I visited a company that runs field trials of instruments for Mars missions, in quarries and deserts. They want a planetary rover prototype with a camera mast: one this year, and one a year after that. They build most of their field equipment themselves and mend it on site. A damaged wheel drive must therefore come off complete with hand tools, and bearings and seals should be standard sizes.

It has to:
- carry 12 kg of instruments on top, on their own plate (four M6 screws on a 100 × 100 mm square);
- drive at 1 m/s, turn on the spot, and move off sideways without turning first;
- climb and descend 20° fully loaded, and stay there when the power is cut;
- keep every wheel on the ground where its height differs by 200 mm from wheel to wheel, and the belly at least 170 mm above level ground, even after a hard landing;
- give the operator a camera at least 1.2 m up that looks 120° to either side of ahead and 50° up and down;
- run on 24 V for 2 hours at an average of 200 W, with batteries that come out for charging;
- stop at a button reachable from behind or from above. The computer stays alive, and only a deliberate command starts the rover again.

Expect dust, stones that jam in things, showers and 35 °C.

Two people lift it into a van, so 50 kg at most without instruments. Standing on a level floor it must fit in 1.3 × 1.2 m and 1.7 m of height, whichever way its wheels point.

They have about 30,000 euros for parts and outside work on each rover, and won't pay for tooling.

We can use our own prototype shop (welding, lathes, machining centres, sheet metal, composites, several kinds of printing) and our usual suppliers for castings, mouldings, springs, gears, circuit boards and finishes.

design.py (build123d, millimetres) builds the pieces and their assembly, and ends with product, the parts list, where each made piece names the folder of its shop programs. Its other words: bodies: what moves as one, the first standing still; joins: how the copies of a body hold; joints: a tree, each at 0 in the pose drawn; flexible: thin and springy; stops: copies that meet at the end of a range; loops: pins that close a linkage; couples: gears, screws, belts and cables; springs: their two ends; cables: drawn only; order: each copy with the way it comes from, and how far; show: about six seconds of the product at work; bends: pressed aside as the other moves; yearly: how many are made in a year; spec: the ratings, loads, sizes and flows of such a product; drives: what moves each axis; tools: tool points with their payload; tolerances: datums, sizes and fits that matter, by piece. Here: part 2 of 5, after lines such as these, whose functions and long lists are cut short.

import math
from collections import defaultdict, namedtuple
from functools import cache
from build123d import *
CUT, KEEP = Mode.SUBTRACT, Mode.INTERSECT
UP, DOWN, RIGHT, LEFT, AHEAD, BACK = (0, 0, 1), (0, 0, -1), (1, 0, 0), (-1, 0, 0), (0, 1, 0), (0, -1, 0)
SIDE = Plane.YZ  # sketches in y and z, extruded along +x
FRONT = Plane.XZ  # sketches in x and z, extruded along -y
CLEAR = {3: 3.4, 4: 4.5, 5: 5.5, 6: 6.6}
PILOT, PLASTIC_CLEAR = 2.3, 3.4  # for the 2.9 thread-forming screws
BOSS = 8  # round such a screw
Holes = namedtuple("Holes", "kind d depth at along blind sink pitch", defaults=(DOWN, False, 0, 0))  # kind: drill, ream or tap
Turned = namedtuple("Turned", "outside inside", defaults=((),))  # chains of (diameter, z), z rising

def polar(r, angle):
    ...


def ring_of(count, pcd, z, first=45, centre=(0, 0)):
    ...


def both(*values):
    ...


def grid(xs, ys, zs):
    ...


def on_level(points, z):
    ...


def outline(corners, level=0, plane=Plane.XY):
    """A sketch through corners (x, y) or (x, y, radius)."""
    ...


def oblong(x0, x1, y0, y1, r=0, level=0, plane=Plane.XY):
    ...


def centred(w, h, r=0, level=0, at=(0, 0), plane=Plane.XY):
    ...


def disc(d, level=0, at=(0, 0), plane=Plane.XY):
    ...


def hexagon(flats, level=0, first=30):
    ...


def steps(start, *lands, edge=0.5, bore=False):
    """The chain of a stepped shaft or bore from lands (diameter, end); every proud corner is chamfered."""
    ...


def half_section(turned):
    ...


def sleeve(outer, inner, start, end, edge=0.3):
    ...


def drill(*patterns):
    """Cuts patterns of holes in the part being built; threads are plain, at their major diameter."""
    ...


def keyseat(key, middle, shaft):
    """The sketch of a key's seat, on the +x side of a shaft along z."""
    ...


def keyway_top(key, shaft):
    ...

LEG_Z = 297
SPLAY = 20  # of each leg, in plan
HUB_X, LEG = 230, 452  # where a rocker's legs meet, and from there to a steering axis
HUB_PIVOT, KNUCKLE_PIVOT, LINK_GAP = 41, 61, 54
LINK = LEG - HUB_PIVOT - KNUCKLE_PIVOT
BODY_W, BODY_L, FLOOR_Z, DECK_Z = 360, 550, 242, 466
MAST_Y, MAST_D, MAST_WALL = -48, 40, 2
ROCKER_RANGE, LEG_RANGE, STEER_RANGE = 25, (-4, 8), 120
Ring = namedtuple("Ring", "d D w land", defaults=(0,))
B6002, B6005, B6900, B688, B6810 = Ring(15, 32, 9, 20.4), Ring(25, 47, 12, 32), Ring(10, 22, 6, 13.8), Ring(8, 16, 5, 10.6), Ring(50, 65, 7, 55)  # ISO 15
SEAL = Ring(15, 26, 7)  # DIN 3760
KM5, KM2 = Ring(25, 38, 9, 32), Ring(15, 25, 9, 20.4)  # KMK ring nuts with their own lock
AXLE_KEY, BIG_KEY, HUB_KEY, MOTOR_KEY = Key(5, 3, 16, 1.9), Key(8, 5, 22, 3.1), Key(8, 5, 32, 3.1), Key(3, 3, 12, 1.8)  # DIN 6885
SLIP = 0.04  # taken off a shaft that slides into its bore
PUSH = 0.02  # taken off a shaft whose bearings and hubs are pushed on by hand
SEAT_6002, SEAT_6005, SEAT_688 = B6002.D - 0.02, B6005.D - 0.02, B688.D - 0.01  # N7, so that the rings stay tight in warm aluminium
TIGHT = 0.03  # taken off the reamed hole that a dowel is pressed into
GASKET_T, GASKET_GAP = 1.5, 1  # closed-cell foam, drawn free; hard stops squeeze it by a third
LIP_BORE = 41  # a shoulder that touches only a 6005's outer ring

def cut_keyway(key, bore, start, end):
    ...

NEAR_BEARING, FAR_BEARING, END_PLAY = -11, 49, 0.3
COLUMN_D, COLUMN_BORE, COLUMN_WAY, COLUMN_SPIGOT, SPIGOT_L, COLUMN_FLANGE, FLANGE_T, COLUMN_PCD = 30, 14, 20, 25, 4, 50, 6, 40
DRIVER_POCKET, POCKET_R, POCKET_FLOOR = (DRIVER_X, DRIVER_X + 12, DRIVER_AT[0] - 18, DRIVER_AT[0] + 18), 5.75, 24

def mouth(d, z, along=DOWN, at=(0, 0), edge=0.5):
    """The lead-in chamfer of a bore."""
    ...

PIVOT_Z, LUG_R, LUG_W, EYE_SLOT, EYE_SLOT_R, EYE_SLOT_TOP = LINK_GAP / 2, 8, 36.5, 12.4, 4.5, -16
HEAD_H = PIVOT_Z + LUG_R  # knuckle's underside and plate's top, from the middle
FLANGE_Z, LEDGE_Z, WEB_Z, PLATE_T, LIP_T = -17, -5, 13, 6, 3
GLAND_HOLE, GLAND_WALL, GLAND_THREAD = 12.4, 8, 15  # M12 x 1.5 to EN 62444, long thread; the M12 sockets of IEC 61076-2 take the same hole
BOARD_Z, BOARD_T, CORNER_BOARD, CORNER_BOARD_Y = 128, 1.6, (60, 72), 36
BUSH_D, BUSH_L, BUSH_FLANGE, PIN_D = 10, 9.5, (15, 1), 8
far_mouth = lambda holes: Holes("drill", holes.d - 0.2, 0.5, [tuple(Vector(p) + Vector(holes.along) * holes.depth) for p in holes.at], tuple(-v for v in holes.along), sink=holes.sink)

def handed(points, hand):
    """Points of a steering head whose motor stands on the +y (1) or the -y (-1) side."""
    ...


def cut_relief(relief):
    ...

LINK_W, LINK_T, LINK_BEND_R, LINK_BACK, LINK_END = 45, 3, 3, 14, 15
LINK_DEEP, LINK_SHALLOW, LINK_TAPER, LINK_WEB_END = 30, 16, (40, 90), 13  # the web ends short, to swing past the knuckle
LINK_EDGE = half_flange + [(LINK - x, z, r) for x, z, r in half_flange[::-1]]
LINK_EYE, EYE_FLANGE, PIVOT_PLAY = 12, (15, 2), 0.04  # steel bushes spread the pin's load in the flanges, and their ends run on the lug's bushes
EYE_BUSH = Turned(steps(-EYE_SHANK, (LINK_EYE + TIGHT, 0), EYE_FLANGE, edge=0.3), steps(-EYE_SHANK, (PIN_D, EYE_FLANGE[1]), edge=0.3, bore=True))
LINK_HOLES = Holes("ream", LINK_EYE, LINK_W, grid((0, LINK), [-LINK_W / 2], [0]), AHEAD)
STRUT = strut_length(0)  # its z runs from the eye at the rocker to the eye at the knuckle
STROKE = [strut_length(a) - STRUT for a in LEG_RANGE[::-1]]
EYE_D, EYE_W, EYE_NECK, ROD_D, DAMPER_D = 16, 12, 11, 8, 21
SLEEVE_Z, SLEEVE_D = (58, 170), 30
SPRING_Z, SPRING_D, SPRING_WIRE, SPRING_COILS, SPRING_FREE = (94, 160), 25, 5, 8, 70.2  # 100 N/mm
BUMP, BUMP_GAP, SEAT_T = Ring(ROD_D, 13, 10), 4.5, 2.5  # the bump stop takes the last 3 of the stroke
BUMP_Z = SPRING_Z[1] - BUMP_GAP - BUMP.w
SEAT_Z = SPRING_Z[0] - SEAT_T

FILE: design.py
SPRING_SEAT = Turned(steps(SLEEVE_Z[0], (BUMP.D, SEAT_Z), (SPRING_D, SPRING_Z[0]), (BUMP.D, BUMP_Z), edge=0.3), steps(SLEEVE_Z[0], (ROD_D + 0.2, BUMP_Z), edge=0.3, bore=True))
PISTON_Z, PISTON_D, PISTON_L, ROD_FOOT = 200, 17, 8, SLEEVE_Z[0] - 14  # the rod stands on the floor of the eye's bore
EYE_PIN = Holes("ream", 3, EYE_D, [(0, EYE_D / 2, ROD_FOOT + 7)], BACK)
PIN_L, PIN_WASHER = 50, Ring(6.4, 14, 3)  # the washer covers the undercut of the ISO 7379 screw, and stops on its shoulder
PIN_SHIM = Ring(PIN_D + 0.1, 14, PIN_L - LINK_W - 2 * EYE_FLANGE[1])  # DIN 988, chosen at each pivot so that the nut draws the link's flanges in to the end play
TIE_AT, TIE_W, TIE_T = 235, 4.8, 1.2  # holds the leg's cables to the lower link


@cache
def make_link():
    r = LINK_BEND_R
    channel = lambda w, top, radius: outline([(-w, -LINK_DEEP), (w, -LINK_DEEP), (w, top, radius), (-w, top, radius)], -LINK_END, SIDE)
    with BuildPart() as link:
        extrude(channel(LINK_W / 2, LINK_BACK, r + LINK_T), LINK + 2 * LINK_END)
        extrude(channel(LINK_W / 2 - LINK_T, LINK_BACK - LINK_T, r), LINK + 2 * LINK_END, mode=CUT)
        extrude(outline([(-LINK_WEB_END, LINK_DEEP), *LINK_EDGE, (LINK + LINK_WEB_END, LINK_DEEP)], plane=FRONT), LINK_W, both=True, mode=KEEP)
        drill(LINK_HOLES)
    return link.part


@cache
def make_eye_bush():
    return revolved(EYE_BUSH)


@cache
def make_cable_tie():
    """Round the lower link, whose web lies below, and the two cables on its +y side."""
    w, r, edge = LINK_W / 2, LINK_BEND_R + LINK_T, LINK_SHALLOW - LINK_BACK
    loop = outline([(-w, -LINK_BACK, r), (w + 2, -LINK_BACK, r), (w + 15, 1, 2), (w + 15, 7, 2), (w, 7, 4), (-w, edge + 0.5, 0.4)], -TIE_W / 2, SIDE)
    with BuildPart() as tie:
        extrude(Face(loop.outer_wire().offset_2d(TIE_T)).cut(loop), TIE_W, dir=RIGHT)
        extrude(centred(TIE_W + 3, 6, 1, -LINK_BACK - 5), 4.5)
    return tie.part


def add_eye(z):
    add(Plane((0, -EYE_W / 2, z), z_dir=AHEAD) * Solid.revolve(half_section(sleeve(EYE_D, PIN_D + 0.05, 0, EYE_W, 0.6)), 360, Axis.Z))
    extrude(disc(PIN_D + 0.05, -EYE_W / 2, (0, z), FRONT), EYE_W, mode=CUT)


@cache
def make_damper():
    with BuildPart() as damper:
        revolve(half_section(Turned([(SPRING_D, SPRING_Z[1]), (SPRING_D, SPRING_Z[1] + 4), (DAMPER_D, SPRING_Z[1] + 4), (DAMPER_D, STRUT - 45), (EYE_NECK, STRUT - 30), (EYE_NECK, STRUT - 5)])), Axis.Z)
        add_eye(STRUT)
        extrude(disc(ROD_D + 0.1, SPRING_Z[1]), PISTON_Z - SPRING_Z[1], mode=CUT)
        extrude(disc(PISTON_D + 0.1, PISTON_Z - STROKE[1]), PISTON_L + STROKE[1] - STROKE[0], mode=CUT)
    return damper.part


@cache
def make_damper_rod():
    with BuildPart() as rod:
        revolve(half_section(Turned(steps(ROD_FOOT, (ROD_D, PISTON_Z), (PISTON_D, PISTON_Z + PISTON_L)))), Axis.Z)
        drill(EYE_PIN._replace(d=EYE_PIN.d + 0.02))
    return rod.part


@cache
def make_damper_eye():
    with BuildPart() as eye:
        revolve(half_section(Turned(steps(5, (EYE_NECK, SLEEVE_Z[0] - 18), (EYE_D, SLEEVE_Z[0])))), Axis.Z)
        add_eye(0)
        extrude(disc(ROD_D + SLIP, ROD_FOOT), SLEEVE_Z[0] - ROD_FOOT, mode=CUT)
        drill(EYE_PIN._replace(d=EYE_PIN.d - TIGHT))
    return eye.part


@cache
def make_spring_sleeve():
    start, end = SLEEVE_Z
    with BuildPart() as cup:
        revolve(half_section(Turned([(EYE_D + 0.4, start), (SLEEVE_D, start + 24, 40), (SLEEVE_D, end, 1)], steps(start, (BUMP.D + 0.4, SEAT_Z), (SPRING_D + 1, end), edge=0.3, bore=True))), Axis.Z)
    return cup.part


@cache
def make_spring_seat():
    """It takes the spring and the bump stop straight to the eye, past the printed sleeve."""
    return revolved(SPRING_SEAT)


@cache
def make_leg_spring():
    with BuildPart() as spring:
        revolve(half_section(sleeve(SPRING_D, SPRING_D - 2 * SPRING_WIRE, 0, SPRING_Z[1] - SPRING_Z[0], 0)), Axis.Z)
    return spring.part


# ---------------------------------------------------------------- rockers and differential: z along the rocker axis, from the rover's middle outward
PANEL_T, SKIN_T, RAIL, RAIL_T, PLATE_8 = 2, 1.5, 20, 4, 8  # floor and deck; walls and hatches
IN_X, IN_Y, IN_FLOOR, IN_DECK = BODY_W / 2 - SKIN_T, BODY_L / 2 - SKIN_T, FLOOR_Z + PANEL_T, DECK_Z - PANEL_T
PIVOT_PLATE_X = IN_X - RAIL_T - PLATE_8
HUB_FACES, HUB_WAIST, HUB_NOTCH, HUB_SLOT_END, HUB_SLOT_FLOOR = (216, 256), 22, 32, 27, 12
HUB_NOSE = 12  # the metal beyond a link's pivot, where a side force at the tyre pulls hardest
ROCKER_NOSE, ROCKER_NOSE_END, ROCKER_FLANGE, ROCKER_PCD, RETAINER_T = 56, 207, 84, 70, 3
ROCKER_IN, ROCKER_OUT = PIVOT_PLATE_X - PLATE_8, ROCKER_NOSE_END - LIP_T
SPACER_L, SHAFT_HEAD, SHAFT_BORE, NOSE_BORE = HUB_FACES[0] - ROCKER_OUT, (30, 5), 16, 33
HUB_POCKETS, HUB_POCKET_DEPTH = [(-17, 17, *sorted((s * 19, s * 32))) for s in (-1, 1)], 30  # in the inner face
LEVER, LEVER_BOSS, LEVER_BOSS_L, LEVER_ARM, LEVER_T = 80, 42, 25, 22, 12
LEVER_OUT = ROCKER_IN - SPACER_L
LEVER_IN = LEVER_OUT - LEVER_BOSS_L
BALL_D, BALL_W, BALL_SEAT, ROD_END_D, ROD_END_W, ROD_END_L, ROD_END_THREAD = 16, 12, 13, 24, 9, 36, 16  # ISO 12240-4 M8
BAR_X, BAR_Y, BAR_T, BAR_ARM_T, BAR_BOSS, BAR_END = 124, 152, 20, 14, 44, 20
BAR_Z = LEG_Z + LEVER + BALL_W / 2
STOP_LUG, STOP_D, STOP_L, STOP_ALONG = 18, 26, 10, 64  # a lug of the lever, whose buffer swings in a window of the pivot plate
STOP_POST, STOP_COLLAR, STOP_SLOT = 20, 1.5, 28  # the buffer lies in a groove of the lug, and grows to 26.3 there
STOP_SEAT = PIVOT_PLATE_X + (PLATE_8 - STOP_L) / 2
STOP_END = STOP_SEAT + STOP_L + STOP_COLLAR
STOP_SWING = ROCKER_RANGE - math.degrees((STOP_SLOT - STOP_D - 0.1) / 2 / STOP_ALONG)  # to the centres of the window's ends
PLATE_WAIST = 70  # half the pivot plate's width beside that window, where the rocker's roll moment bends it
BEAM_W, BEAM_X, BEAM_HOLE, BEAM_PCD, FOOT_FLANGE = 60, 171.5, 24, 58, 70
BEAM_ARM, BEAM_ROOT = (-26, 15), 70  # the edges of its arms, which pass the pivot plates, and where they begin; solid, as the differential's post and the mast twist them
PAYLOAD_PITCH, PAYLOAD_EAR, PAYLOAD_SPACER = 100, (15, 8), Ring(6.4, 12, 10)  # a square of four M6 ahead of the mast, beside the console; the spacers stand through the deck as its pilots
PAYLOAD_Y = (BAR_Y - MAST_Y - PAYLOAD_PITCH) / 2  # from a beam's middle
BEAM_Z = IN_DECK - RAIL_T - PLATE_8
RAIL_SCREW = 11  # from the inside corner of the body

ROCKER_RELIEF, ROCKER_THREAD = (22.6, LEVER_IN - 1.5, LEVER_IN + 1.5), (LEVER_IN - KM5.w - 2, LEVER_IN - 1.5)
ROCKER_SHAFT = Turned(steps(ROCKER_THREAD[0], (B6005.d - PUSH, HUB_FACES[1]), (SHAFT_HEAD[0], HUB_FACES[1] + SHAFT_HEAD[1])), steps(ROCKER_THREAD[0], (SHAFT_BORE, HUB_FACES[1] + SHAFT_HEAD[1]), bore=True))
ROCKER_KEYS = {BIG_KEY: LEVER_OUT - BIG_KEY.length / 2 - 0.2, HUB_KEY: sum(HUB_FACES) / 2}
ROCKER_HOUSING = Turned(steps(ROCKER_IN, (ROCKER_FLANGE, PIVOT_PLATE_X), (ROCKER_NOSE - 0.1, ROCKER_NOSE_END)), steps(ROCKER_IN, (SEAT_6005, ROCKER_OUT + END_PLAY), (LIP_BORE, ROCKER_OUT + 1.2), (NOSE_BORE, ROCKER_NOSE_END), edge=0.3, bore=True))
ROCKER_HOUSING_HOLES = Holes("drill", CLEAR[5], PLATE_8, ring_of(4, ROCKER_PCD, ROCKER_IN), UP)
ROCKER_SPACER = sleeve(COLUMN_D, B6005.d + 0.1, 0, SPACER_L)
BEARING_SLEEVE = sleeve(B6005.land - 1, B6005.d + 0.1, 0, ROCKER_OUT - ROCKER_IN - 2 * B6005.w)
LEVER_HOLE = Holes("tap", 8, LEVER_OUT - BAR_X - BALL_W / 2, [(LEVER, 0, BAR_X + BALL_W / 2)], UP)
BAR_HOLES = Holes("tap", 8, BAR_T, grid(both(BAR_X), [0], [0]), UP)
BAR_WINDOWS = [Holes("drill", d, BAR_ARM_T, grid(both(x), [0], [BAR_T - BAR_ARM_T]), UP) for x, d in ((38, 22), (64, 18), (87, 14))]
PLATE_LOW, PLATE_HIGH = grid([IN_FLOOR + RAIL_SCREW - LEG_Z], both(40), [0]), grid([IN_DECK - RAIL_SCREW - LEG_Z], both(20), [0])
PIVOT_PLATE_HOLES = [Holes("tap", 5, PLATE_8, ring_of(4, ROCKER_PCD, 0), UP), Holes("tap", 4, PLATE_8, PLATE_LOW + PLATE_HIGH, UP)]
BEAM_ENDS = grid(both(IN_X - RAIL_SCREW), (-20, 8), [PLATE_8])
BEAM_HOLES = [Holes("tap", 5, PLATE_8, ring_of(4, BEAM_PCD, PLATE_8)), Holes("tap", 4, PLATE_8, BEAM_ENDS), Holes("tap", 6, PLATE_8, grid(both(PAYLOAD_PITCH / 2), [PAYLOAD_Y], [PLATE_8]))]
POST_TOP = BEAM_Z - BAR_Z
POST_RELIEF, POST_THREAD = (13.4, -1, 1), (-KM2.w - 2, -1)
DIFF_POST = Turned(steps(POST_THREAD[0], (B6002.d - PUSH, 2 * B6002.w), (20, BAR_T + 2), (28, POST_TOP - FLANGE_T), (FOOT_FLANGE, POST_TOP), (BEAM_HOLE - 0.3, POST_TOP + 4)))
POST_HOLES = Holes("drill", CLEAR[5], FLANGE_T, ring_of(4, BEAM_PCD, POST_TOP))


def along_leg(s, across, end):
    """A point of the hub in plan, s along the front (end 1) or rear (-1) leg and across to its outer side."""
    x, y = polar(1, SPLAY)
    return s * y + across * x, end * (s * x - across * y)


def hub_pivot_holes():
    return [Holes("ream", BUSH_D, LUG_W, [(*along_leg(HUB_PIVOT, LUG_W / 2, end), z) for z in both(PIVOT_Z)], (*along_leg(0, -1, end), 0), sink=BUSH_D + 1) for end in (-1, 1)]


def hub_outline(level):
    inner, outer = (x - HUB_X for x in HUB_FACES)
    meets = lambda x, across, end: along_leg((x - along_leg(0, across, 1)[0]) / along_leg(1, 0, 1)[0], across, end)
    arm = lambda end: [(*meets(outer, LUG_W / 2, end), 10), *((*along_leg(HUB_PIVOT + HUB_NOSE, a, end), 2) for a in (LUG_W / 2, -LUG_W / 2)), (*meets(inner, -LUG_W / 2, end), 10)]
    return outline(arm(1) + arm(-1)[::-1], level)


def hub_slot(end, level):
    far = HUB_PIVOT + 2 * HUB_NOSE
    return outline([(*along_leg(s, a * EYE_SLOT / 2, end), EYE_SLOT_R) for s, a in ((HUB_SLOT_END, -1), (far, -1), (far, 1), (HUB_SLOT_END, 1))], level)


def hub_notch(end):
    return centred(2 * HUB_WAIST, HUB_NOTCH, 7, HUB_FACES[0] - HUB_X, (2 * end * HUB_WAIST, 0), SIDE)


@cache
def make_rocker_hub():
    """Upright, x outward from where the legs meet."""
    inner, outer = (x - HUB_X for x in HUB_FACES)
    with BuildPart() as hub:
        extrude(hub_outline(-HEAD_H), 2 * HEAD_H)
        for end in (-1, 1):
            extrude(hub_notch(end), 2 * HEAD_H, mode=CUT)
            extrude(hub_slot(end, HUB_SLOT_FLOOR), HEAD_H, mode=CUT)
        extrude(disc(B6005.d, inner, plane=SIDE), outer - inner, mode=CUT)
        extrude(oblong(-BIG_KEY.w / 2, BIG_KEY.w / 2, 0, keyway_top(BIG_KEY, B6005.d), level=inner, plane=SIDE), outer - inner, mode=CUT)
        extrude([oblong(*sides, POCKET_R, inner, SIDE) for sides in HUB_POCKETS], HUB_POCKET_DEPTH, mode=CUT)
        drill(*hub_pivot_holes(), *map(far_mouth, hub_pivot_holes()), Holes("drill", B6005.d, 0.5, [(outer, 0, 0)], LEFT, sink=B6005.d + 1))
    return hub.part


@cache
def make_rocker_shaft():
    with BuildPart() as shaft:
        revolve(half_section(ROCKER_SHAFT), Axis.Z)
        cut_relief(ROCKER_RELIEF)
        extrude([keyseat(key, z, B6005.d) for key, z in ROCKER_KEYS.items()], BIG_KEY.h, mode=CUT)
    return shaft.part


@cache
def make_rocker_housing():
    with BuildPart() as housing:
        revolve(half_section(ROCKER_HOUSING), Axis.Z)
        drill(ROCKER_HOUSING_HOLES)
    return housing.part


def revolved(turned):
    with BuildPart() as part:
        revolve(half_section(turned), Axis.Z)
    return part.part


@cache
def make_rocker_spacer():
    return revolved(ROCKER_SPACER)


@cache
def make_bearing_sleeve():
    return revolved(BEARING_SLEEVE)


@cache
def make_bearing_retainer():
    with BuildPart() as retainer:
        extrude(disc(ROCKER_FLANGE), RETAINER_T)
        drill(Holes("drill", LIP_BORE, RETAINER_T, [(0, 0, 0)], UP), Holes("drill", CLEAR[5], RETAINER_T, ring_of(4, ROCKER_PCD, 0), UP))
    return retainer.part


@cache
def make_rocker_lever():
    with BuildPart() as lever:
        with BuildSketch(Plane.XY.offset(LEVER_OUT - LEVER_T)) as arm:
            Circle(LEVER_BOSS / 2)
            SlotCenterPoint((LEVER / 2, 0), (LEVER, 0), LEVER_ARM)
            fillet(arm.vertices().filter_by_position(Axis.X, 10, LEVER_BOSS / 2), 10)
        extrude(amount=LEVER_T)
        extrude(disc(LEVER_BOSS, LEVER_IN), LEVER_BOSS_L - LEVER_T)
        extrude(disc(BALL_SEAT, BAR_X + BALL_W / 2, (LEVER, 0)), LEVER_T)
        extrude(disc(STOP_POST, LEVER_OUT, (STOP_ALONG, 0)), STOP_END - LEVER_OUT)
        chamfer(lever.edges().group_by(Axis.Z)[-1], 0.8)
        extrude(disc(STOP_D, STOP_SEAT, (STOP_ALONG, 0)).cut(disc(STOP_LUG, STOP_SEAT, (STOP_ALONG, 0))), STOP_L, dir=UP, mode=CUT)
        extrude(disc(B6005.d, LEVER_IN), LEVER_BOSS_L, mode=CUT)
        cut_keyway(BIG_KEY, B6005.d, LEVER_IN, LEVER_OUT)
        drill(LEVER_HOLE, mouth(B6005.d, LEVER_OUT))
    return lever.part


@cache
def make_pivot_plate():
    """x up from the rocker axis."""
    low, high = IN_FLOOR + RAIL_T + 1 - LEG_Z, IN_DECK - RAIL_T - 1 - LEG_Z
    edge = [(low, 48, 4), (45, PLATE_WAIST, 20), (70, PLATE_WAIST, 20), (high, 27, 4)]
    with BuildPart() as plate:
        extrude(outline(edge + handed(edge[::-1], -1)), PLATE_8)
        with BuildSketch():
            SlotArc(Edge.make_circle(STOP_ALONG, start_angle=-STOP_SWING, end_angle=STOP_SWING), STOP_SLOT)
            add(outline([(88, -36, 8), (146, -15, 6), (146, 15, 6), (88, 36, 8)]))
        extrude(amount=PLATE_8, mode=CUT)
        extrude(disc(ROCKER_NOSE + 0.2), PLATE_8, mode=CUT)
        drill(*PIVOT_PLATE_HOLES)
    return plate.part


@cache
def make_cross_beam():
    ear = [(PAYLOAD_PITCH / 2 + x, y, 6) for x, y in ((PAYLOAD_EAR[1], PAYLOAD_Y + 9), (-PAYLOAD_EAR[1], PAYLOAD_Y + 9), (-PAYLOAD_EAR[0], BEAM_W / 2))]
    arm = [(BEAM_ROOT, BEAM_ARM[0], 30), (BEAM_X, BEAM_ARM[0], 3), (BEAM_X, BEAM_ARM[1], 3), (BEAM_ROOT, BEAM_ARM[1], 15)]
    edge = [(PAYLOAD_PITCH / 2, -BEAM_W / 2, 30), *arm, *ear]
    with BuildPart() as beam:
        extrude(outline(edge + [(-x, *rest) for x, *rest in edge[::-1]]), PLATE_8)
        extrude(disc(BEAM_HOLE), PLATE_8, mode=CUT)
        drill(*BEAM_HOLES)
    return beam.part


@cache
def make_differential_bar():
    edge = [(BAR_X + BAR_END / 2, BAR_END / 2 - 1, 8), (0, BAR_BOSS / 2 + 1, 60), (-BAR_X - BAR_END / 2, BAR_END / 2 - 1, 8)]
    with BuildPart() as bar:
        extrude(outline(edge + handed(edge[::-1], -1), BAR_T - BAR_ARM_T), BAR_ARM_T)
        extrude([disc(BAR_BOSS), *(disc(BALL_SEAT, at=(x, 0)) for x in both(BAR_X))], BAR_T - BAR_ARM_T)
        extrude(disc(SEAT_6002), 2 * B6002.w, mode=CUT)
        extrude(disc(SEAL.D), BAR_T, mode=CUT)
        drill(BAR_HOLES, *BAR_WINDOWS, mouth(B6002.D, 0, UP))
    return bar.part


@cache
def make_differential_post():
    with BuildPart() as post:
        revolve(half_section(DIFF_POST), Axis.Z)
        cut_relief(POST_RELIEF)
        drill(POST_HOLES)
    return post.part


@cache
def make_rod_end():
    """The ball's bolt lies along z, the shank along x."""
    with BuildPart() as end:
        extrude(disc(ROD_END_D, -ROD_END_W / 2), ROD_END_W)
        extrude(centred(10, ROD_END_W - 1, 1, 8, plane=SIDE), 8)
        extrude(disc(13, 15, plane=SIDE), ROD_END_L - 15)
        extrude(disc(8, ROD_END_L - ROD_END_THREAD - 2, plane=SIDE), ROD_END_THREAD + 2, mode=CUT)
        Sphere(BALL_D / 2 + 0.02, mode=CUT)
    return end.part


@cache
def make_rod_end_ball():
    with BuildPart() as ball:
        Sphere(BALL_D / 2)
        Cylinder(BALL_D, BALL_W, mode=KEEP)
        Cylinder(4.02, BALL_W, mode=CUT)
    return ball.part


# ---------------------------------------------------------------- body: panels are drawn flat, about the floor's middle
LOW_Z, HIGH_Z = IN_FLOOR + RAIL_SCREW, IN_DECK - RAIL_SCREW
POST_Z = (IN_FLOOR + RAIL, IN_DECK - RAIL)
POST_SCREWS = (POST_Z[0] + 9, POST_Z[1] - 9)
LOW_SCREWS, HIGH_SCREWS, FLOOR_SCREWS, DECK_SCREWS = both(88, 240, 253), both(54, 88, 240), both(110, 228), [-228, -140, 50, 228]  # along y
END_LOW_SCREWS, END_SCREWS, CROSS_SCREWS = [0, *both(137, 147)], both(147), both(100)  # along x
BEAMS = (MAST_Y, BAR_Y)
HATCH_X, HATCH_Z, HATCH, HATCH_SCREWS, HATCH_OPENING = 111, 353, (106, 162), (43, 68), (76, 122)
SWITCH_PLATE, SWITCH_PLATE_Z, SWITCH_PLATE_T, SWITCH_SCREWS = (108, 130), 331, 3, [(-4, 60), (-4, -58), (46, 60), (46, -58)]
STOP_BUTTON_AT, DECK_BUTTON_AT, BUTTON_HOLE = (-36, 358), (-140, -100), 22.3  # IEC 60947 panel hole
LAMPS_AT = [(26, z) for z in (324, 350, 376)]
HANDLE_Z, HANDLE_W, HANDLE_H = (268, 339), 24, 14
HANDLE_SCREWS = [(STOP_BUTTON_AT[0], z) for z in (HANDLE_Z[0] + 6, HANDLE_Z[1] - 6)]
SOCKET_AT, SOCKET_FLANGE, SOCKET_INSERT, SOCKET_SCREWS, PLUG = (146, 436), (104, 30), (70, 12), 45, (74, 24, 24)
BRACKET_W, BRACKET_H, BRACKET_REACH, BRACKET_TOP, BRACKET_SCREWS = 62, 66, 36, 11, (15, -35)
STEREO, STEREO_BASE, STEREO_SCREWS = (158, 30, 26), 120, grid(both(20), [1], [BRACKET_TOP + 14])
GROMMETS, DECK_GROMMET_HOLE, GROMMET_HOLE = [(-50, -235), (50, 235)], 16, 10  # the leads' plugs pass the holes, and split grommets close them
MAST_SOCKET_AT, MAST_SOCKET_D, MAST_SOCKET_TAIL, MAST_PLUG_H = (100, 0), 20, 16, 40  # in the open deck behind the name plate, where a hand goes round its ring
ACCESS_HOLE = 14  # under each end of the differential bar
FANS, FAN, FAN_T, FAN_SCREW = [(x, 330) for x in both(85)], 60, 25, 25
DECK_LID, DECK_OPENING, DECK_LID_Y, DECK_LID_SCREWS = (148, 112), (112, 84), -165, grid(both(66), both(48), [0])  # over the fuses
CONSOLE_AT, CONSOLE_W, CONSOLE_PROFILE, CONSOLE_WALL = (-105, 60), 70, [(-40, 0), (42, 0), (4, 64), (-16, 64)], 5
CONSOLE_SCREWS, CONSOLE_PORTS = grid(both(26), [22], [0]), [(0, 49), (16, 22), (-16, 22)]
SIGN, SIGN_Y, SIGN_Z, SIGN_FRAME_T, SIGN_BAR, SIGN_T = (206, 142), -80, 493, 12, 7, 2
SIGN_BASE, SIGN_FEET = (218, 18, 17), grid(both(80), [-5], [0])
PACK, BAY_WALL, BAY_PLAY, PAD_T = (70, 129, 116), 2.5, 1.5, 3  # the hatch's pad is drawn free, and is squeezed by a third
PACK_HANDLE, HANDLE_BAR = (18, 24, 96), 6  # width, reach and height; the pad presses on it and holds the pack in its dock
PACK_END = -BODY_L / 2 + 2 + PACK_HANDLE[1] + PACK[1]
DOCK, DOCK_FLANGE, DOCK_SCREW, DOCK_POLE = (24, 8, 12), (48, 3, 18), 19, 6  # its nose in the pack, its flange behind the bay, and where its screws and contacts stand
BAY_FEET = grid(both(25), (-235, -145), [IN_FLOOR])[::3]
POWER_BOARD, POWER_BOARD_AT, RACK_H = (130, 130), (0, -65), 14
POWER_SOCKETS = {"inlet": (-11, -54), "contactor": (11, -54), "switch": (-25, -33), "coil": (30, -58), "stop": (46, -58), "converter": (-57, 28), "chopper": (57, 26),
                 "lamps": (-42, 58), "bus": (-22, 58), "mast": (2, 58), "fans": (22, 58), "head": (42, 58),
                 **{f"{name} {side}": (s * 57, y) for side, s in (("left", -1), ("right", 1)) for name, y in (("rear", -34), ("front", -12), ("bus", 8))}}
POWER_BOARD_SCREWS, RACK_FEET = grid(both(60), both(60), [BOARD_T]), grid(both(40), [0], [0])
Unit = namedtuple("Unit", "at size screws")
FLOOR_UNITS = {
    "Contactor": Unit([(0, -225)], (56, 40, 55), (22, 0)), "Main fuse": Unit([(x, -190) for x in both(50)], (28, 80, 26), (0, 28)), "Ideal diode": Unit([(0, -168)], (56, 50, 18), (22, 18)),
    "Inertial unit": Unit([(0, 28)], (36, 36, 14), (12, 12)), "Converter": Unit([(-75, 100)], (74, 74, 32), (28, 28)), "Computer": Unit([(35, 165)], (110, 110, 56), (45, 45)),
    "Brake chopper": Unit([(122, 88)], (60, 80, 24), (24, 34))}
unit_holes = lambda unit: Holes("tap", 4, 7, [(s * unit.screws[0], s * unit.screws[1], 0) for s in (-1, 1)], UP, True)
shifted = lambda points, at: [(p[0] + at[0], p[1] + at[1], *p[2:]) for p in points]
unit_screws = lambda unit: [p for at in unit.at for p in shifted(unit_holes(unit).at, at)]
FAN_HOLES = Holes("drill", CLEAR[4], FAN_T, [(s * FAN_SCREW, s * FAN_SCREW, 0) for s in (-1, 1)], UP)

EDGE_X, EDGE_Y = IN_X - RAIL_SCREW, IN_Y - RAIL_SCREW
FLOOR_RIM = grid(both(EDGE_X), FLOOR_SCREWS, [FLOOR_Z]) + grid(CROSS_SCREWS, both(EDGE_Y), [FLOOR_Z])
DECK_RIM = grid(both(EDGE_X), DECK_SCREWS, [DECK_Z]) + grid(CROSS_SCREWS, both(EDGE_Y), [DECK_Z])
DECK_BEAM_SCREWS = [(x, at + s * y, DECK_Z) for at, s in zip(BEAMS, (1, -1)) for x, y, _ in BEAM_ENDS]
PAYLOAD_HOLES = grid(both(PAYLOAD_PITCH / 2), (MAST_Y + PAYLOAD_Y, BAR_Y - PAYLOAD_Y), [BEAM_Z + PLATE_8])
SIDE_LOW, SIDE_HIGH = grid(LOW_SCREWS, [LOW_Z], [0]) + grid(both(EDGE_Y), POST_SCREWS, [0]), grid(HIGH_SCREWS, [HIGH_Z], [0])
SIDE_PIVOT = [(y, LEG_Z + x, 0) for x, y, _ in PLATE_LOW + PLATE_HIGH]
END_RIM = grid(END_LOW_SCREWS, [LOW_Z], [0]) + grid(END_SCREWS, [HIGH_Z], [0]) + grid(both(EDGE_X + 2), POST_SCREWS, [0])
BRACKET_HOLES = grid(both(BRACKET_SCREWS[0]), [DECK_Z + BRACKET_SCREWS[1]], [0])
HATCH_HOLES = grid(both(HATCH_SCREWS[0]), both(HATCH_SCREWS[1]), [0])
SOCKET_HOLES = grid(both(SOCKET_SCREWS), [-2], [0])
pierce = lambda d, points, t=PANEL_T: Holes("drill", d, t, on_level(points, 0), UP)
CLINCH_HOLE, RIVET_NUT, RIVET_HEAD, RIVET_SUNK = 4.2, (6, 9), 7, 0.4  # for self-clinching nuts M3; a countersunk rivet nut M4, whose head lies under the round of the mast
SIDE_NUTS = pierce(CLINCH_HOLE, shifted(SOCKET_HOLES, SOCKET_AT), SKIN_T)
REAR_NUTS = pierce(CLINCH_HOLE, [p for x in both(HATCH_X) for p in shifted(HATCH_HOLES, (x, HATCH_Z))] + shifted(SWITCH_SCREWS, (0, SWITCH_PLATE_Z)), SKIN_T)
DECK_NUTS = pierce(CLINCH_HOLE, shifted(DECK_LID_SCREWS, (0, DECK_LID_Y)))
SWITCH_PLATE_TAPS = Holes("tap", 12, SWITCH_PLATE_T, on_level(LAMPS_AT, 0), UP, pitch=1)


def rail_holes(kind):
    """A rail lies along z with its corner on the axis; "wall" holes pass through its y leg, "lid" holes through its x leg."""
    wall = lambda how, d, zs, y=RAIL_SCREW: Holes(how, d, RAIL_T, grid([0], [y], zs), RIGHT)
    lid = lambda how, d, zs, x=RAIL_SCREW: Holes(how, d, RAIL_T, grid([x], [0], zs), AHEAD)
    if kind in (1, -1):  # under the deck, right and left
        return [wall("tap", 4, HIGH_SCREWS), wall("drill", CLEAR[4], [y for _, y, _ in PLATE_HIGH]), lid("tap", 4, [-kind * y for y in DECK_SCREWS]), lid("drill", CLEAR[4], [-kind * y for x, y, _ in DECK_BEAM_SCREWS if x > 0])]
    return {"floor": [wall("tap", 4, LOW_SCREWS), wall("drill", CLEAR[4], [y for _, y, _ in PLATE_LOW]), lid("tap", 4, FLOOR_SCREWS)],
            "cross": [wall("tap", 4, END_LOW_SCREWS), lid("tap", 4, CROSS_SCREWS)], "deck cross": [wall("tap", 4, END_SCREWS), lid("tap", 4, CROSS_SCREWS)],
            "post": [wall("tap", 4, [z - sum(POST_Z) / 2 for z in POST_SCREWS]), lid("tap", 4, [z - sum(POST_Z) / 2 for z in POST_SCREWS], RAIL_SCREW - 2)]}[kind]


rail_length = lambda kind: {"cross": 2 * (IN_X - RAIL) - 1, "post": POST_Z[1] - POST_Z[0] - 1}.get(str(kind).split()[-1], 2 * IN_Y - 1)


def rail(kind):
    with BuildPart() as angle:
        extrude(outline([(0, 0), (RAIL, 0), (RAIL, RAIL_T), (RAIL_T, RAIL_T), (RAIL_T, RAIL), (0, RAIL)]), rail_length(kind) / 2, both=True)
        drill(*rail_holes(kind))
    return angle.part


make_floor_rail, make_cross_rail, make_deck_cross_rail, make_corner_post, make_deck_rail_right, make_deck_rail_left = (cache(lambda kind=kind: rail(kind)) for kind in ("floor", "cross", "deck cross", "post", 1, -1))


@cache
def make_floor():
    with BuildPart() as floor:
        extrude(centred(2 * IN_X, 2 * IN_Y, 1), PANEL_T)
        extrude([centred(4, 50, 2, at=(x + 10 * k, -85)) for x in both(115) for k in range(-2, 3)], PANEL_T, mode=CUT)  # air outlets
        drill(pierce(CLEAR[4], FLOOR_RIM + [p for unit in FLOOR_UNITS.values() for p in unit_screws(unit)]), pierce(ACCESS_HOLE, grid(both(BAR_X), [BAR_Y], [0])),
              pierce(PLASTIC_CLEAR, shifted(RACK_FEET, POWER_BOARD_AT) + [p for x in both(HATCH_X) for p in shifted(BAY_FEET, (x, 0))]))
    return floor.part


@cache
def make_deck():
    with BuildPart() as deck:
        extrude(centred(2 * IN_X, 2 * IN_Y, 1), PANEL_T)
        extrude(centred(*DECK_OPENING, 8, at=(0, DECK_LID_Y)), PANEL_T, mode=CUT)
        drill(pierce(CLEAR[4], DECK_RIM + DECK_BEAM_SCREWS), pierce(CLEAR[5], ring_of(4, BEAM_PCD, 0, centre=(0, MAST_Y))), pierce(BEAM_HOLE, [CONSOLE_AT]), pierce(DECK_GROMMET_HOLE, GROMMETS),
              pierce(MAST_SOCKET_D + 0.3, [MAST_SOCKET_AT]), pierce(PAYLOAD_SPACER.D + 0.4, PAYLOAD_HOLES), pierce(BUTTON_HOLE, [DECK_BUTTON_AT]),
              pierce(PLASTIC_CLEAR, shifted(CONSOLE_SCREWS, CONSOLE_AT) + shifted(SIGN_FEET, (0, SIGN_Y))), DECK_NUTS)
    return deck.part

@cache
def make_side_panel():
    with BuildPart() as panel:
        extrude(oblong(-IN_Y, IN_Y, FLOOR_Z, DECK_Z, 1), SKIN_T)
        extrude([disc(ROCKER_NOSE + 1.5, at=(0, LEG_Z)), centred(SOCKET_INSERT[0] + 1, SOCKET_INSERT[1] + 1, 2, at=SOCKET_AT)], SKIN_T, mode=CUT)
        drill(pierce(CLEAR[4], SIDE_LOW + SIDE_HIGH + SIDE_PIVOT), SIDE_NUTS)
    return panel.part


def add_end_panel():
    extrude(oblong(-BODY_W / 2, BODY_W / 2, FLOOR_Z, DECK_Z, 2), SKIN_T)
    drill(pierce(CLEAR[4], END_RIM), pierce(PLASTIC_CLEAR, BRACKET_HOLES))


@cache
def make_rear_panel():
    with BuildPart() as panel:
        add_end_panel()
        extrude([centred(*HATCH_OPENING, 4, at=(x, HATCH_Z)) for x in both(HATCH_X)], SKIN_T, mode=CUT)
        drill(pierce(BUTTON_HOLE, [STOP_BUTTON_AT]), pierce(14, LAMPS_AT), pierce(PLASTIC_CLEAR, HANDLE_SCREWS), REAR_NUTS)
    return panel.part


@cache
def make_front_panel():
    with BuildPart() as panel:
        add_end_panel()
        extrude([centred(2 * math.sqrt(28 ** 2 - (7 * k) ** 2), 4, 2, at=(x, z + 7 * k)) for x, z in FANS for k in range(-3, 4)], SKIN_T, mode=CUT)
        drill(pierce(CLEAR[4], [p for at in FANS for p in shifted(FAN_HOLES.at, at)]))
    return panel.part


@cache
def make_battery_hatch():
    with BuildPart() as hatch:
        extrude(centred(*HATCH, 3), SKIN_T)
        drill(pierce(CLEAR[3], HATCH_HOLES))
    return hatch.part


@cache
def make_hatch_pad():
    with BuildPart() as pad:
        extrude(centred(PACK_HANDLE[0] + 12, PACK_HANDLE[2], 5), PAD_T)
    return pad.part


@cache
def make_switch_plate():
    with BuildPart() as plate:
        extrude(centred(*SWITCH_PLATE, 3, at=(0, SWITCH_PLATE_Z)), SWITCH_PLATE_T)
        drill(*(pierce(d, at, SWITCH_PLATE_T) for d, at in ((BUTTON_HOLE, [STOP_BUTTON_AT]), (CLEAR[3], shifted(SWITCH_SCREWS, (0, SWITCH_PLATE_Z)) + HANDLE_SCREWS))), SWITCH_PLATE_TAPS)
    return plate.part


@cache
def make_deck_lid():
    with BuildPart() as lid:
        extrude(centred(*DECK_LID, 6), PANEL_T)
        drill(pierce(CLEAR[3], DECK_LID_SCREWS))
    return lid.part


@cache
def make_lid_gasket():
    with BuildPart() as gasket:
        extrude(centred(*DECK_LID, 6), GASKET_T)
        extrude(centred(DECK_OPENING[0] + 2, DECK_OPENING[1] + 2, 8), GASKET_T, mode=CUT)
        drill(pierce(10.4, DECK_LID_SCREWS, GASKET_T))  # round the washers that stop the lid
    return gasket.part


@cache
def make_rear_handle():
    """A loop that takes a carrying strap."""
    low, high = HANDLE_Z
    with BuildPart() as handle:
        extrude(outline([(low, 0), (high, 0), (high - 2, HANDLE_H, 4), (low + 2, HANDLE_H, 4)], STOP_BUTTON_AT[0] - HANDLE_W / 2, SIDE), HANDLE_W)
        extrude(oblong(low + 12, high - 12, -5, HANDLE_H - 5, 4, STOP_BUTTON_AT[0] - HANDLE_W / 2, SIDE), HANDLE_W, mode=CUT)
        drill(Holes("drill", PILOT, 11.5, on_level(HANDLE_SCREWS, 0), UP, True))
    return handle.part


@cache
def make_camera_bracket():
    """y out of the end panel, z up from the deck."""
    w = BRACKET_W
    with BuildPart() as bracket:
        extrude(outline([(0, -BRACKET_H), (4, -BRACKET_H, 2), (BRACKET_REACH, BRACKET_TOP, 2), (0, BRACKET_TOP)], -w / 2, SIDE), w)
        extrude(outline([(0, 10 - BRACKET_H), (4, 10 - BRACKET_H), (BRACKET_REACH - 9, 0), (0, 0)], 3 - w / 2, SIDE), w - 6, mode=CUT)
        extrude(oblong(-5, 1, 0.5, BRACKET_TOP + STEREO[2] - 4, 0.5, -w / 2, SIDE), w)
        extrude([disc(BOSS, -13, (x, BRACKET_SCREWS[1]), FRONT) for x in both(BRACKET_SCREWS[0])], 13)
        drill(Holes("drill", PILOT, 9, grid(both(BRACKET_SCREWS[0]), [0], [BRACKET_SCREWS[1]]), AHEAD, True), Holes("drill", CLEAR[3], 6, STEREO_SCREWS, BACK))
    return bracket.part


STEREO_HOLES = Holes("tap", 3, 6, STEREO_SCREWS, AHEAD, True)


@cache
def make_stereo_camera():
    w, deep, h = STEREO
    with BuildPart() as camera:
        extrude(centred(w, h, h / 2, -1 - deep, (0, BRACKET_TOP + h / 2), FRONT), deep)
        fillet(camera.faces().sort_by(Axis.Y)[-1].edges(), 3)
        extrude([disc(16, -1 - deep, (x, BRACKET_TOP + h / 2), FRONT) for x in both(STEREO_BASE / 2)], 2, mode=CUT)
        drill(STEREO_HOLES)
    return camera.part


CONSOLE_FACE = Plane((0, CONSOLE_PROFILE[0][0], 0), x_dir=RIGHT, z_dir=(0, -CONSOLE_PROFILE[3][1], CONSOLE_PROFILE[3][0] - CONSOLE_PROFILE[0][0]))
PORT_HOLE, PORT_WALL = 16.4, CONSOLE_WALL - 1


@cache
def make_console():
    a, b, c, d = CONSOLE_PROFILE
    with BuildPart() as console:
        extrude(outline([a, b, (*c, 6), (*d, 6)], -CONSOLE_W / 2, SIDE), CONSOLE_W)
        fillet(console.edges().filter_by(lambda e: abs(e.center().X) > CONSOLE_W / 2 - 0.1 and e.center().Z > 1), 4)
        extrude(outline([(a[0] + CONSOLE_WALL, 0), (b[0] - 4, 0), (c[0] - 2, c[1] - 3, 4), (d[0] + CONSOLE_WALL - 1, d[1] - 3, 4)], 3 - CONSOLE_W / 2, SIDE), CONSOLE_W - 6, mode=CUT)
        extrude([centred(14, BOSS, 2, at=p) for p in CONSOLE_SCREWS], 12)
        extrude([disc(24, -PORT_WALL, p, CONSOLE_FACE) for p in CONSOLE_PORTS], -1, mode=CUT)  # seats of the nuts
        extrude([disc(PORT_HOLE, 0, p, CONSOLE_FACE) for p in CONSOLE_PORTS], -PORT_WALL, mode=CUT)
        drill(Holes("drill", PILOT, 9, CONSOLE_SCREWS, UP, True))
    return console.part


SIGN_SCREWS = grid(both((SIGN[0] - SIGN_BAR) / 2), [2], [0])
SIGN_SLOT = (SIGN[0] - SIGN_BAR - 1, SIGN[1] - SIGN_BAR / 2 - 0.5, -SIGN_FRAME_T / 2 + 1.5)  # width, height and front face of the plate's groove


@cache
def make_name_plate():
    with BuildPart() as plate:
        extrude(oblong(0.4 - SIGN_SLOT[0] / 2, SIGN_SLOT[0] / 2 - 0.4, 0, SIGN_SLOT[1] - 0.4, 2), SIGN_T)
    return plate.part


@cache
def make_name_frame():
    w, h = SIGN
    with BuildPart() as frame:
        extrude(outline([(-w / 2, 0), (w / 2, 0), (w / 2, h, 8), (-w / 2, h, 8)], plane=FRONT), SIGN_FRAME_T / 2, both=True)
        extrude(oblong(SIGN_BAR - w / 2, w / 2 - SIGN_BAR, -10, h - SIGN_BAR, 3, plane=FRONT), SIGN_FRAME_T, both=True, mode=CUT)
        extrude(oblong(-SIGN_SLOT[0] / 2, SIGN_SLOT[0] / 2, SIGN_SLOT[2], SIGN_SLOT[2] + SIGN_T + 0.4), SIGN_SLOT[1], mode=CUT)
        drill(Holes("drill", PILOT, 11, SIGN_SCREWS, UP, True))
    return frame.part


@cache
def make_name_base():
    w, deep, h = SIGN_BASE
    top = SIGN_Z - DECK_Z
    with BuildPart() as base:
        extrude(oblong(-w / 2, w / 2, SIGN_FRAME_T / 2 - deep, SIGN_FRAME_T / 2, 4, top - h), h)
        fillet(base.edges().group_by(Axis.Z)[-1], 1.5)
        extrude([centred(24, 14, 3, at=p) for p in SIGN_FEET], top - h)
        extrude(centred(126, deep - 6, 3, top - h, (0, (SIGN_FRAME_T - deep) / 2)), h - 3, mode=CUT)
        drill(Holes("drill", PILOT, 9, SIGN_FEET, UP, True), Holes("drill", PLASTIC_CLEAR, h, on_level(SIGN_SCREWS, top)), Holes("drill", 6.2, h - 6.5, on_level(SIGN_SCREWS, top - h), UP))
    return base.part


PACK_Y = PACK_END - PACK[1] / 2
DOCK_SCREWS = grid(both(DOCK_SCREW), [PACK_END + BAY_WALL + 8], [HATCH_Z])


@cache
def make_battery_bay():
    w, h, middle, back = PACK[0] + BAY_PLAY, PACK[2] + BAY_PLAY, (0, HATCH_Z + BAY_PLAY / 2), DOCK_SCREWS[0][1]
    length = PACK_END + IN_Y - 0.5
    with BuildPart() as bay:
        extrude(centred(w + 2 * BAY_WALL, h + 2 * BAY_WALL, 5, -PACK_END - BAY_WALL, middle, FRONT), length + BAY_WALL)
        extrude([centred(w, 10, 2, IN_FLOOR, (0, y)) for _, y, _ in BAY_FEET], HATCH_Z - PACK[2] / 2 - IN_FLOOR - 1)
        extrude(centred(w - 36, 36, 6, 0, (0, IN_FLOOR + 16), FRONT), IN_Y, mode=CUT)
        extrude(centred(DOCK_FLANGE[0] + 2, DOCK_FLANGE[2], 4, -back, (0, HATCH_Z), FRONT), back - PACK_END)
        extrude(centred(w, h, 3, -PACK_END, middle, FRONT), length, mode=CUT)
        loft([centred(w + 2 * more, h + 2 * more, 3 + more, IN_Y - 0.5 - deep, middle, FRONT) for more, deep in ((1.2, 0), (0, 6))], mode=CUT)  # lead-in
        extrude([centred(DOCK[0] + 1, DOCK[2] + 1, 2, 0, (0, HATCH_Z), FRONT), *(centred(w - 20, 30, 8, 0, (0, HATCH_Z + z), FRONT) for z in both(33))], IN_Y, mode=CUT)
        extrude(centred(PACK[1] - 20, h - 36, 10, 0, (PACK_Y - 8, HATCH_Z), SIDE), w, both=True, mode=CUT)
        extrude(centred(w - 24, PACK[1] - 20, 10, HATCH_Z, (0, PACK_Y - 8)), h, mode=CUT)
        drill(Holes("drill", PILOT, 9, BAY_FEET, UP, True), Holes("drill", PILOT, 8, DOCK_SCREWS, BACK, True))
    return bay.part


@cache
def make_pack_dock():
    back = DOCK_SCREWS[0][1]
    with BuildPart() as dock:
        extrude(centred(DOCK_FLANGE[0], DOCK_FLANGE[2], 4, -back - DOCK_FLANGE[1], (0, HATCH_Z), FRONT), DOCK_FLANGE[1])
        extrude(centred(DOCK[0], DOCK[2], 2, -back, (0, HATCH_Z), FRONT), back - PACK_END + DOCK[1])
        chamfer(dock.faces().sort_by(Axis.Y)[0].edges(), 1.5)
        drill(Holes("drill", PLASTIC_CLEAR, DOCK_FLANGE[1], DOCK_SCREWS, AHEAD), Holes("drill", 5.5, back + DOCK_FLANGE[1] - PACK_END + DOCK[1], grid(both(DOCK_POLE), [PACK_END - DOCK[1]], [HATCH_Z]), AHEAD))
    return dock.part


@cache
def make_board_rack():
    with BuildPart() as rack:
        extrude(centred(*POWER_BOARD, 5), 3)
        extrude([centred(POWER_BOARD[0] - 22, POWER_BOARD[1] / 2 - 18, 5, at=(0, y)) for y in both(POWER_BOARD[1] / 4 - 2)], 3, mode=CUT)
        extrude([disc(BOSS, at=p) for p in POWER_BOARD_SCREWS], RACK_H)
        extrude([disc(BOSS, at=p) for p in RACK_FEET], RACK_H - 4)
        drill(Holes("drill", PILOT, 9, on_level(POWER_BOARD_SCREWS, RACK_H), blind=True), Holes("drill", PILOT, RACK_H - 4, RACK_FEET, UP))
    return rack.part


@cache
def make_power_board():
    with BuildPart() as board:
        extrude(centred(*POWER_BOARD, 3), BOARD_T)
        drill(Holes("drill", 3.2, BOARD_T, POWER_BOARD_SCREWS))
    return board.part


@cache
def make_floor_unit(name):
    unit = FLOOR_UNITS[name]
    w, l, h = unit.size
    with BuildPart() as box:
        extrude(centred(w, l, 4), 12 if name == "Contactor" else h)
        if name == "Contactor":
            extrude(disc(l - 2), h)
        if name in ("Computer", "Converter", "Brake chopper"):
            extrude([centred(4, l, level=h - 8, at=(8 * k, 0)) for k in range(1 - w // 16, w // 16)], 8, mode=CUT)
        drill(unit_holes(unit))
    return box.part


@cache
def make_battery_pack():
    (wide, reach, high), face = PACK_HANDLE, -PACK[1] / 2
    with BuildPart() as pack:
        Box(*PACK)
        fillet(pack.edges(), 4)
        extrude(oblong(face - reach, face + 6, -high / 2, high / 2, 5, -wide / 2, SIDE).cut(oblong(face - reach + HANDLE_BAR, face + 9, 8 - high / 2, high / 2 - 8, 4, -wide / 2, SIDE)), wide, dir=RIGHT)
        extrude(centred(DOCK[0] + 1, DOCK[2] + 1, 2, face, plane=FRONT), DOCK[1] + 1, mode=CUT)
    return pack.part


@cache
def make_fan():
    with BuildPart() as fan:
        extrude(centred(FAN, FAN, 4), FAN_T)
        extrude(disc(FAN - 3).cut(disc(26), centred(FAN, 3), centred(3, FAN)), FAN_T, dir=UP, mode=CUT)
        drill(FAN_HOLES)
    return fan.part


@cache
def make_leg_socket():
    with BuildPart() as socket:
        extrude(centred(*SOCKET_FLANGE, 3, at=(0, -2)), 3)
        extrude(centred(*SOCKET_INSERT, 2, -14), 22)
        drill(pierce(CLEAR[3], SOCKET_HOLES, 3))
    return socket.part


@cache
def make_leg_plug():
    with BuildPart() as plug:
        extrude(centred(*PLUG[:2], 4, 3, (0, -2)), PLUG[2])
        chamfer(plug.edges().group_by(Axis.Z)[-1], 2)
        extrude(centred(*SOCKET_INSERT, 2), 8, mode=CUT)
    return plug.part


@cache
def make_stop_button():
    return revolved(Turned([(21, -42), (21, -14), (22, -14), (22, 0), (29, 0), (29, 4), (18, 5), (18, 8), (34, 9, 1), (34, 16, 4), (14, 18)]))


@cache
def make_status_lamp():
    return revolved(Turned([(12, -16), (12, 0), (16, 0), (15, 2), (9, 2.5), (6, 4)]))


@cache
def make_panel_port(square):
    with BuildPart() as port:
        extrude(disc(16, -16), 16)
        extrude(centred(21, 19, 2) if square else disc(20), 3)
        extrude(centred(13, 9, 0.5, -6) if square else disc(14, 2), 9, mode=CUT)
    return port.part


# ---------------------------------------------------------------- mast: z up the tube, from the floor
FOOT_H, FOOT_D, MAST_FIT, MAST_BORE, FOOT_SUMP = 64, 48, MAST_D + 0.4, MAST_D - 2 * MAST_WALL, 9
RADIO_Z, RADIO_BOX_W, RADIO_BOX_BACK, RADIO_CLAMP = (912, 1040), 36, -88, (920, 1030)
ANTENNA_Y, ANTENNA_L, ANTENNA_STUD = -62, 155, 10
ARM_Z, ARM_H, ARM_L, ARM_W = 1069, 40, 150, 24
LAMP_D, LAMP_H, LAMP_TIERS = 46, 24, 4
CONE_Z = ARM_Z + ARM_H + LAMP_TIERS * LAMP_H
LAMP_SPOUT, LAMP_SPOUT_Z, LAMP_NOTCH, LAMP_KEY = (12, 7.6, 8), 10, 8, (6, 2)  # the top tier's spout keys it in a notch of the mast and takes its lead inside; keyed contacts feed the others
CONE_D, CONE_H, CONE_SOCKET = 82, 92, 20
FORK_Z, FORK_BASE, FORK_GAP, TILT_Z, FORK_TIP = CONE_Z + CONE_H + 1, 27, 54, 107, 13
HEAD_X, HEAD_W, HEAD_TALL, HEAD_WALL = (-31, 28), 52, 56, 3
SERVO_X, SERVO_W, SERVO_H, HORN_D, HORN_H, HORN_GRIP = (-9.5, 24.5), 20, 23, 16, 4, 4.5
RADIO, RADIO_AT, RADIO_WALL = (24, 32, 52), (-52, 988), 6  # its size, the y and z of its middle, and the box's wall that it stands through
SINK_W, SINK_L, SINK_BASE, FINS, FIN_T, FIN_H = 44, 80, 3, 6, 1.5, 13  # upright fins in the open air, 5 K/W
RADIO_X = RADIO_BOX_W / 2 - SINK_BASE
PAN_CABLE_R, PAN_BOSSES = 19.5, ring_of(3, 68, CONE_H, 30)
PAN_STEM, PAN_DROP = 20, 25  # the fork's stem reaches down to the servo, so that the head's leads hang free of it at every pan angle
PAN_SERVO_Z = FORK_Z - CONE_Z - PAN_DROP - HORN_H
PAN_PLATE_W, PAN_PLATE_R, PAN_PLATE_T, PAN_PLATE_GRIP, PAN_LEDGE_H, PAN_PLATE_SCREWS = 25, 34, 6, 3, 16, grid(both(7), [28.5], [0])
PAN_SPIGOT_T, PAN_BEARING_Z = 2.5, 5  # the spigot's flange, and where its bearing stands, from the top of the cone
PAN_SPIGOT = Turned(steps(0, (CONE_D - 7, PAN_SPIGOT_T), (B6810.land - 1, PAN_BEARING_Z), (B6810.d - PUSH, PAN_BEARING_Z + B6810.w)), steps(0, (B6810.d - 4, PAN_BEARING_Z + B6810.w), edge=0.3, bore=True))
PAN_SPIGOT_HOLES = Holes("drill", PLASTIC_CLEAR, PAN_SPIGOT_T, on_level(PAN_BOSSES, 0), UP)
PAN_SEAT = B6810.D + 0.4  # the outer ring is bonded into the printed fork, and cures in line on its spigot
ARM_BLOCK, ARM_SPLIT, ARM_CAP = 52, -14, 34  # the block round the mast, where its clamp parts from it, and the length of the camera's cap

FOOT_FLOOR = DECK_Z + FLANGE_T
MAST_START, MAST_END = FOOT_FLOOR + FOOT_SUMP, CONE_Z + CONE_SOCKET
FOOT_SCREWS, RADIO_SCREWS, ARM_SCREWS, CONE_SCREWS = (DECK_Z + 30, DECK_Z + 56), (RADIO_CLAMP[0] + 12, RADIO_CLAMP[1] - 22), (ARM_Z + ARM_H / 2,), (CONE_Z + 7,)
RADIO_CABLE_Z, ARM_CABLE_Z, LAMP_CABLE_Z = 940, ARM_Z + ARM_H / 2, CONE_Z - LAMP_H + LAMP_SPOUT_Z
HARNESS_D, HARNESS_X, HARNESS_Z = 10, -12, (575, 640)  # the mast's leads are sleeved together, and leave it behind the name plate
radial = lambda kind, d, depth, r, way, zs, **more: Holes(kind, d, depth, [(way[0] * r, way[1] * r, z) for z in zs], (-way[0], -way[1], 0), **more)
MAST_NUTS = {AHEAD: FOOT_SCREWS + ARM_SCREWS, LEFT: RADIO_SCREWS, BACK: CONE_SCREWS}
MAST_HOLES = [*(radial("drill", RIVET_NUT[0], MAST_WALL + 1, MAST_D / 2, way, zs, sink=RIVET_HEAD + 2 * RIVET_SUNK) for way, zs in MAST_NUTS.items()),
              radial("drill", GROMMET_HOLE, MAST_WALL + 2, MAST_D / 2, BACK, [RADIO_CABLE_Z]), radial("drill", GROMMET_HOLE, MAST_WALL + 2, MAST_D / 2, RIGHT, [ARM_CABLE_Z]),
              radial("drill", DECK_GROMMET_HOLE, MAST_WALL + 3, MAST_D / 2, RIGHT, HARNESS_Z[:1])]
# The foot's floor is closed; what runs down the mast leaves by two drains above the deck
MAST_FOOT = Turned(steps(DECK_Z, (FOOT_FLANGE, FOOT_FLOOR), (FOOT_D, DECK_Z + FOOT_H)),
                   [(0, DECK_Z), (0, FOOT_FLOOR), (MAST_BORE, FOOT_FLOOR), *steps(FOOT_FLOOR, (MAST_BORE, MAST_START), (MAST_FIT, DECK_Z + FOOT_H), bore=True)[2:]])
MAST_FOOT_HOLES = [Holes("drill", CLEAR[5], FLANGE_T, ring_of(4, BEAM_PCD, DECK_Z), UP), radial("drill", CLEAR[4], 5, FOOT_D / 2, AHEAD, FOOT_SCREWS),
                   *(radial("drill", 4, 6.5, FOOT_D / 2, way, [FOOT_FLOOR + 2.5]) for way in (LEFT, RIGHT))]
SERVO_HOLES, HORN_HOLES = Holes("tap", 3, 6, grid([19], both(6), [0]), blind=True), Holes("tap", 3, HORN_H, grid([0], both(5), [HORN_H]))
PAN_SERVO_SCREWS = [(-y, x, 0) for x, y, _ in SERVO_HOLES.at]
FORK_GLANDS = Holes("drill", GLAND_HOLE, GLAND_WALL, [(*polar(PAN_CABLE_R, 180 + a), FORK_BASE) for a in (27, -27)])
RADIO_HOLES = Holes("tap", 3, 6, grid([RADIO_X], RADIO_AT[:1], [RADIO_AT[1] + z for z in both(16)]), LEFT, True)
SINK_SCREWS = grid([RADIO_X], RADIO_AT[:1], [RADIO_AT[1] + z for z in both(SINK_L / 2 - 6)])
SINK_HOLES = Holes("drill", CLEAR[3], SINK_BASE, RADIO_HOLES.at + SINK_SCREWS, RIGHT)
fin = lambda y: [(RADIO_X + x, y + s * FIN_T / 2) for x, s in ((SINK_BASE, -1), (SINK_BASE + FIN_H, -1), (SINK_BASE + FIN_H, 1), (SINK_BASE, 1))]
SINK_SECTION = [(RADIO_X, RADIO_AT[0] + SINK_W / 2), (RADIO_X, RADIO_AT[0] - SINK_W / 2), *[p for k in range(FINS) for p in fin(RADIO_AT[0] + (SINK_W - FIN_T) * (k / (FINS - 1) - 0.5))][1:-1]]
RADIO_COVER_SCREWS = [(-RADIO_BOX_W / 2, -31, 1024), (-RADIO_BOX_W / 2, -31, 956), (-RADIO_BOX_W / 2, -81, 950)]
ARM_CAMERA_X, ARM_CAMERA = ARM_L - 16, (22, 18, 30)
ARM_CLAMP_SCREWS = grid([-FOOT_D / 2], both(ARM_BLOCK / 2 - 4.5), (5, ARM_H - 5))
ARM_CAP_SCREWS = [(ARM_L - ARM_CAP - 6, 0, z) for z in (2, ARM_H - 2)]
ARM_CAMERA_HOLES = [Holes("tap", 3, 6, [(0, 0, s * ARM_CAMERA[2] / 2)], (0, 0, -s), True) for s in (-1, 1)]
HEAD_COVER_SCREWS, HEAD_CAMERA_HOLES = grid([HEAD_X[1]], [0], both(21.5)), Holes("tap", 3, 6.5, [(HEAD_X[1], s * 11, s * 11) for s in (-1, 1)], LEFT, True)
IDLER = (5, 8, 4, 8, 9, 4)  # the shoulder screw opposite the tilt servo: shoulder, thread and head, each across and along
IDLER_HOLE = Holes("drill", IDLER[2] + 1, 9, [(0, -HEAD_W / 2, 0)], AHEAD)  # for a heat-set insert
HEAD_BACK_HOLE, HEAD_TOP_HOLE, HEAD_GROMMET_HOLE, LENS_D = (HEAD_X[0], -12, -14), (-18, -10, HEAD_TALL / 2), 8, 14
TOP_GLAND = (8, 1.25, 7)  # M8 to EN 62444: thread, pitch and length
ANCHOR_SCREW, CAMERA_LEAD = (HEAD_X[0], 4, -18), 3.5
ANCHOR_W, ANCHOR_T, ANCHOR_X, SMALL_TIE = 6, 3, (-25.5, -19, -9), (2.5, 1)  # the tongue that the camera's lead is tied to, and the tie's section


def lamp_notch():
    """Open to the mast's top, on its +x side."""
    return oblong(-LAMP_NOTCH / 2, LAMP_NOTCH / 2, LAMP_CABLE_Z - LAMP_NOTCH / 2 - 1, MAST_END + LAMP_NOTCH, LAMP_NOTCH / 2, plane=SIDE)


@cache
def make_mast():
    with BuildPart() as mast:
        extrude(disc(MAST_D, MAST_START).cut(disc(MAST_BORE, MAST_START)), MAST_END - MAST_START, dir=UP)
        extrude(lamp_notch(), MAST_D, mode=CUT)
        drill(*MAST_HOLES)
    return mast.part


@cache
def make_mast_foot():
    with BuildPart() as foot:
        revolve(half_section(MAST_FOOT), Axis.Z)
        drill(*MAST_FOOT_HOLES)
    return foot.part


@cache
def make_mast_socket():
    with BuildPart() as socket:
        revolve(half_section(Turned(steps(-MAST_SOCKET_TAIL, (MAST_SOCKET_D, 0), (24, 4), (MAST_SOCKET_D, 14)))), Axis.Z)
        extrude(hexagon(24), 4)
    return socket.part


@cache
def make_mast_plug():
    return revolved(Turned([(24, 4), (24, 16), (19, 17), (19, MAST_PLUG_H - 1), (18, MAST_PLUG_H)], [(MAST_SOCKET_D, 4), (MAST_SOCKET_D, 15), (0, 15), (0, MAST_PLUG_H)]))


@cache
def make_mast_shim():
    with BuildPart() as shim:
        extrude(disc(FOOT_FLANGE), RAIL_T)
        drill(pierce(BEAM_HOLE, [(0, 0)], RAIL_T), pierce(CLEAR[5], ring_of(4, BEAM_PCD, 0), RAIL_T))
    return shim.part


def radio_profile(less, level):
    low, high, back = RADIO_Z[0] + less, RADIO_Z[1] - less, RADIO_BOX_BACK + less
    return outline([(-26 - less, low + 10, 2), (back + 20, low, 3), (back, low + 28, 3), (back, high - 26, 3), (back + 14 - less, high, 3), (-26 - less, high, 2)], level, SIDE)
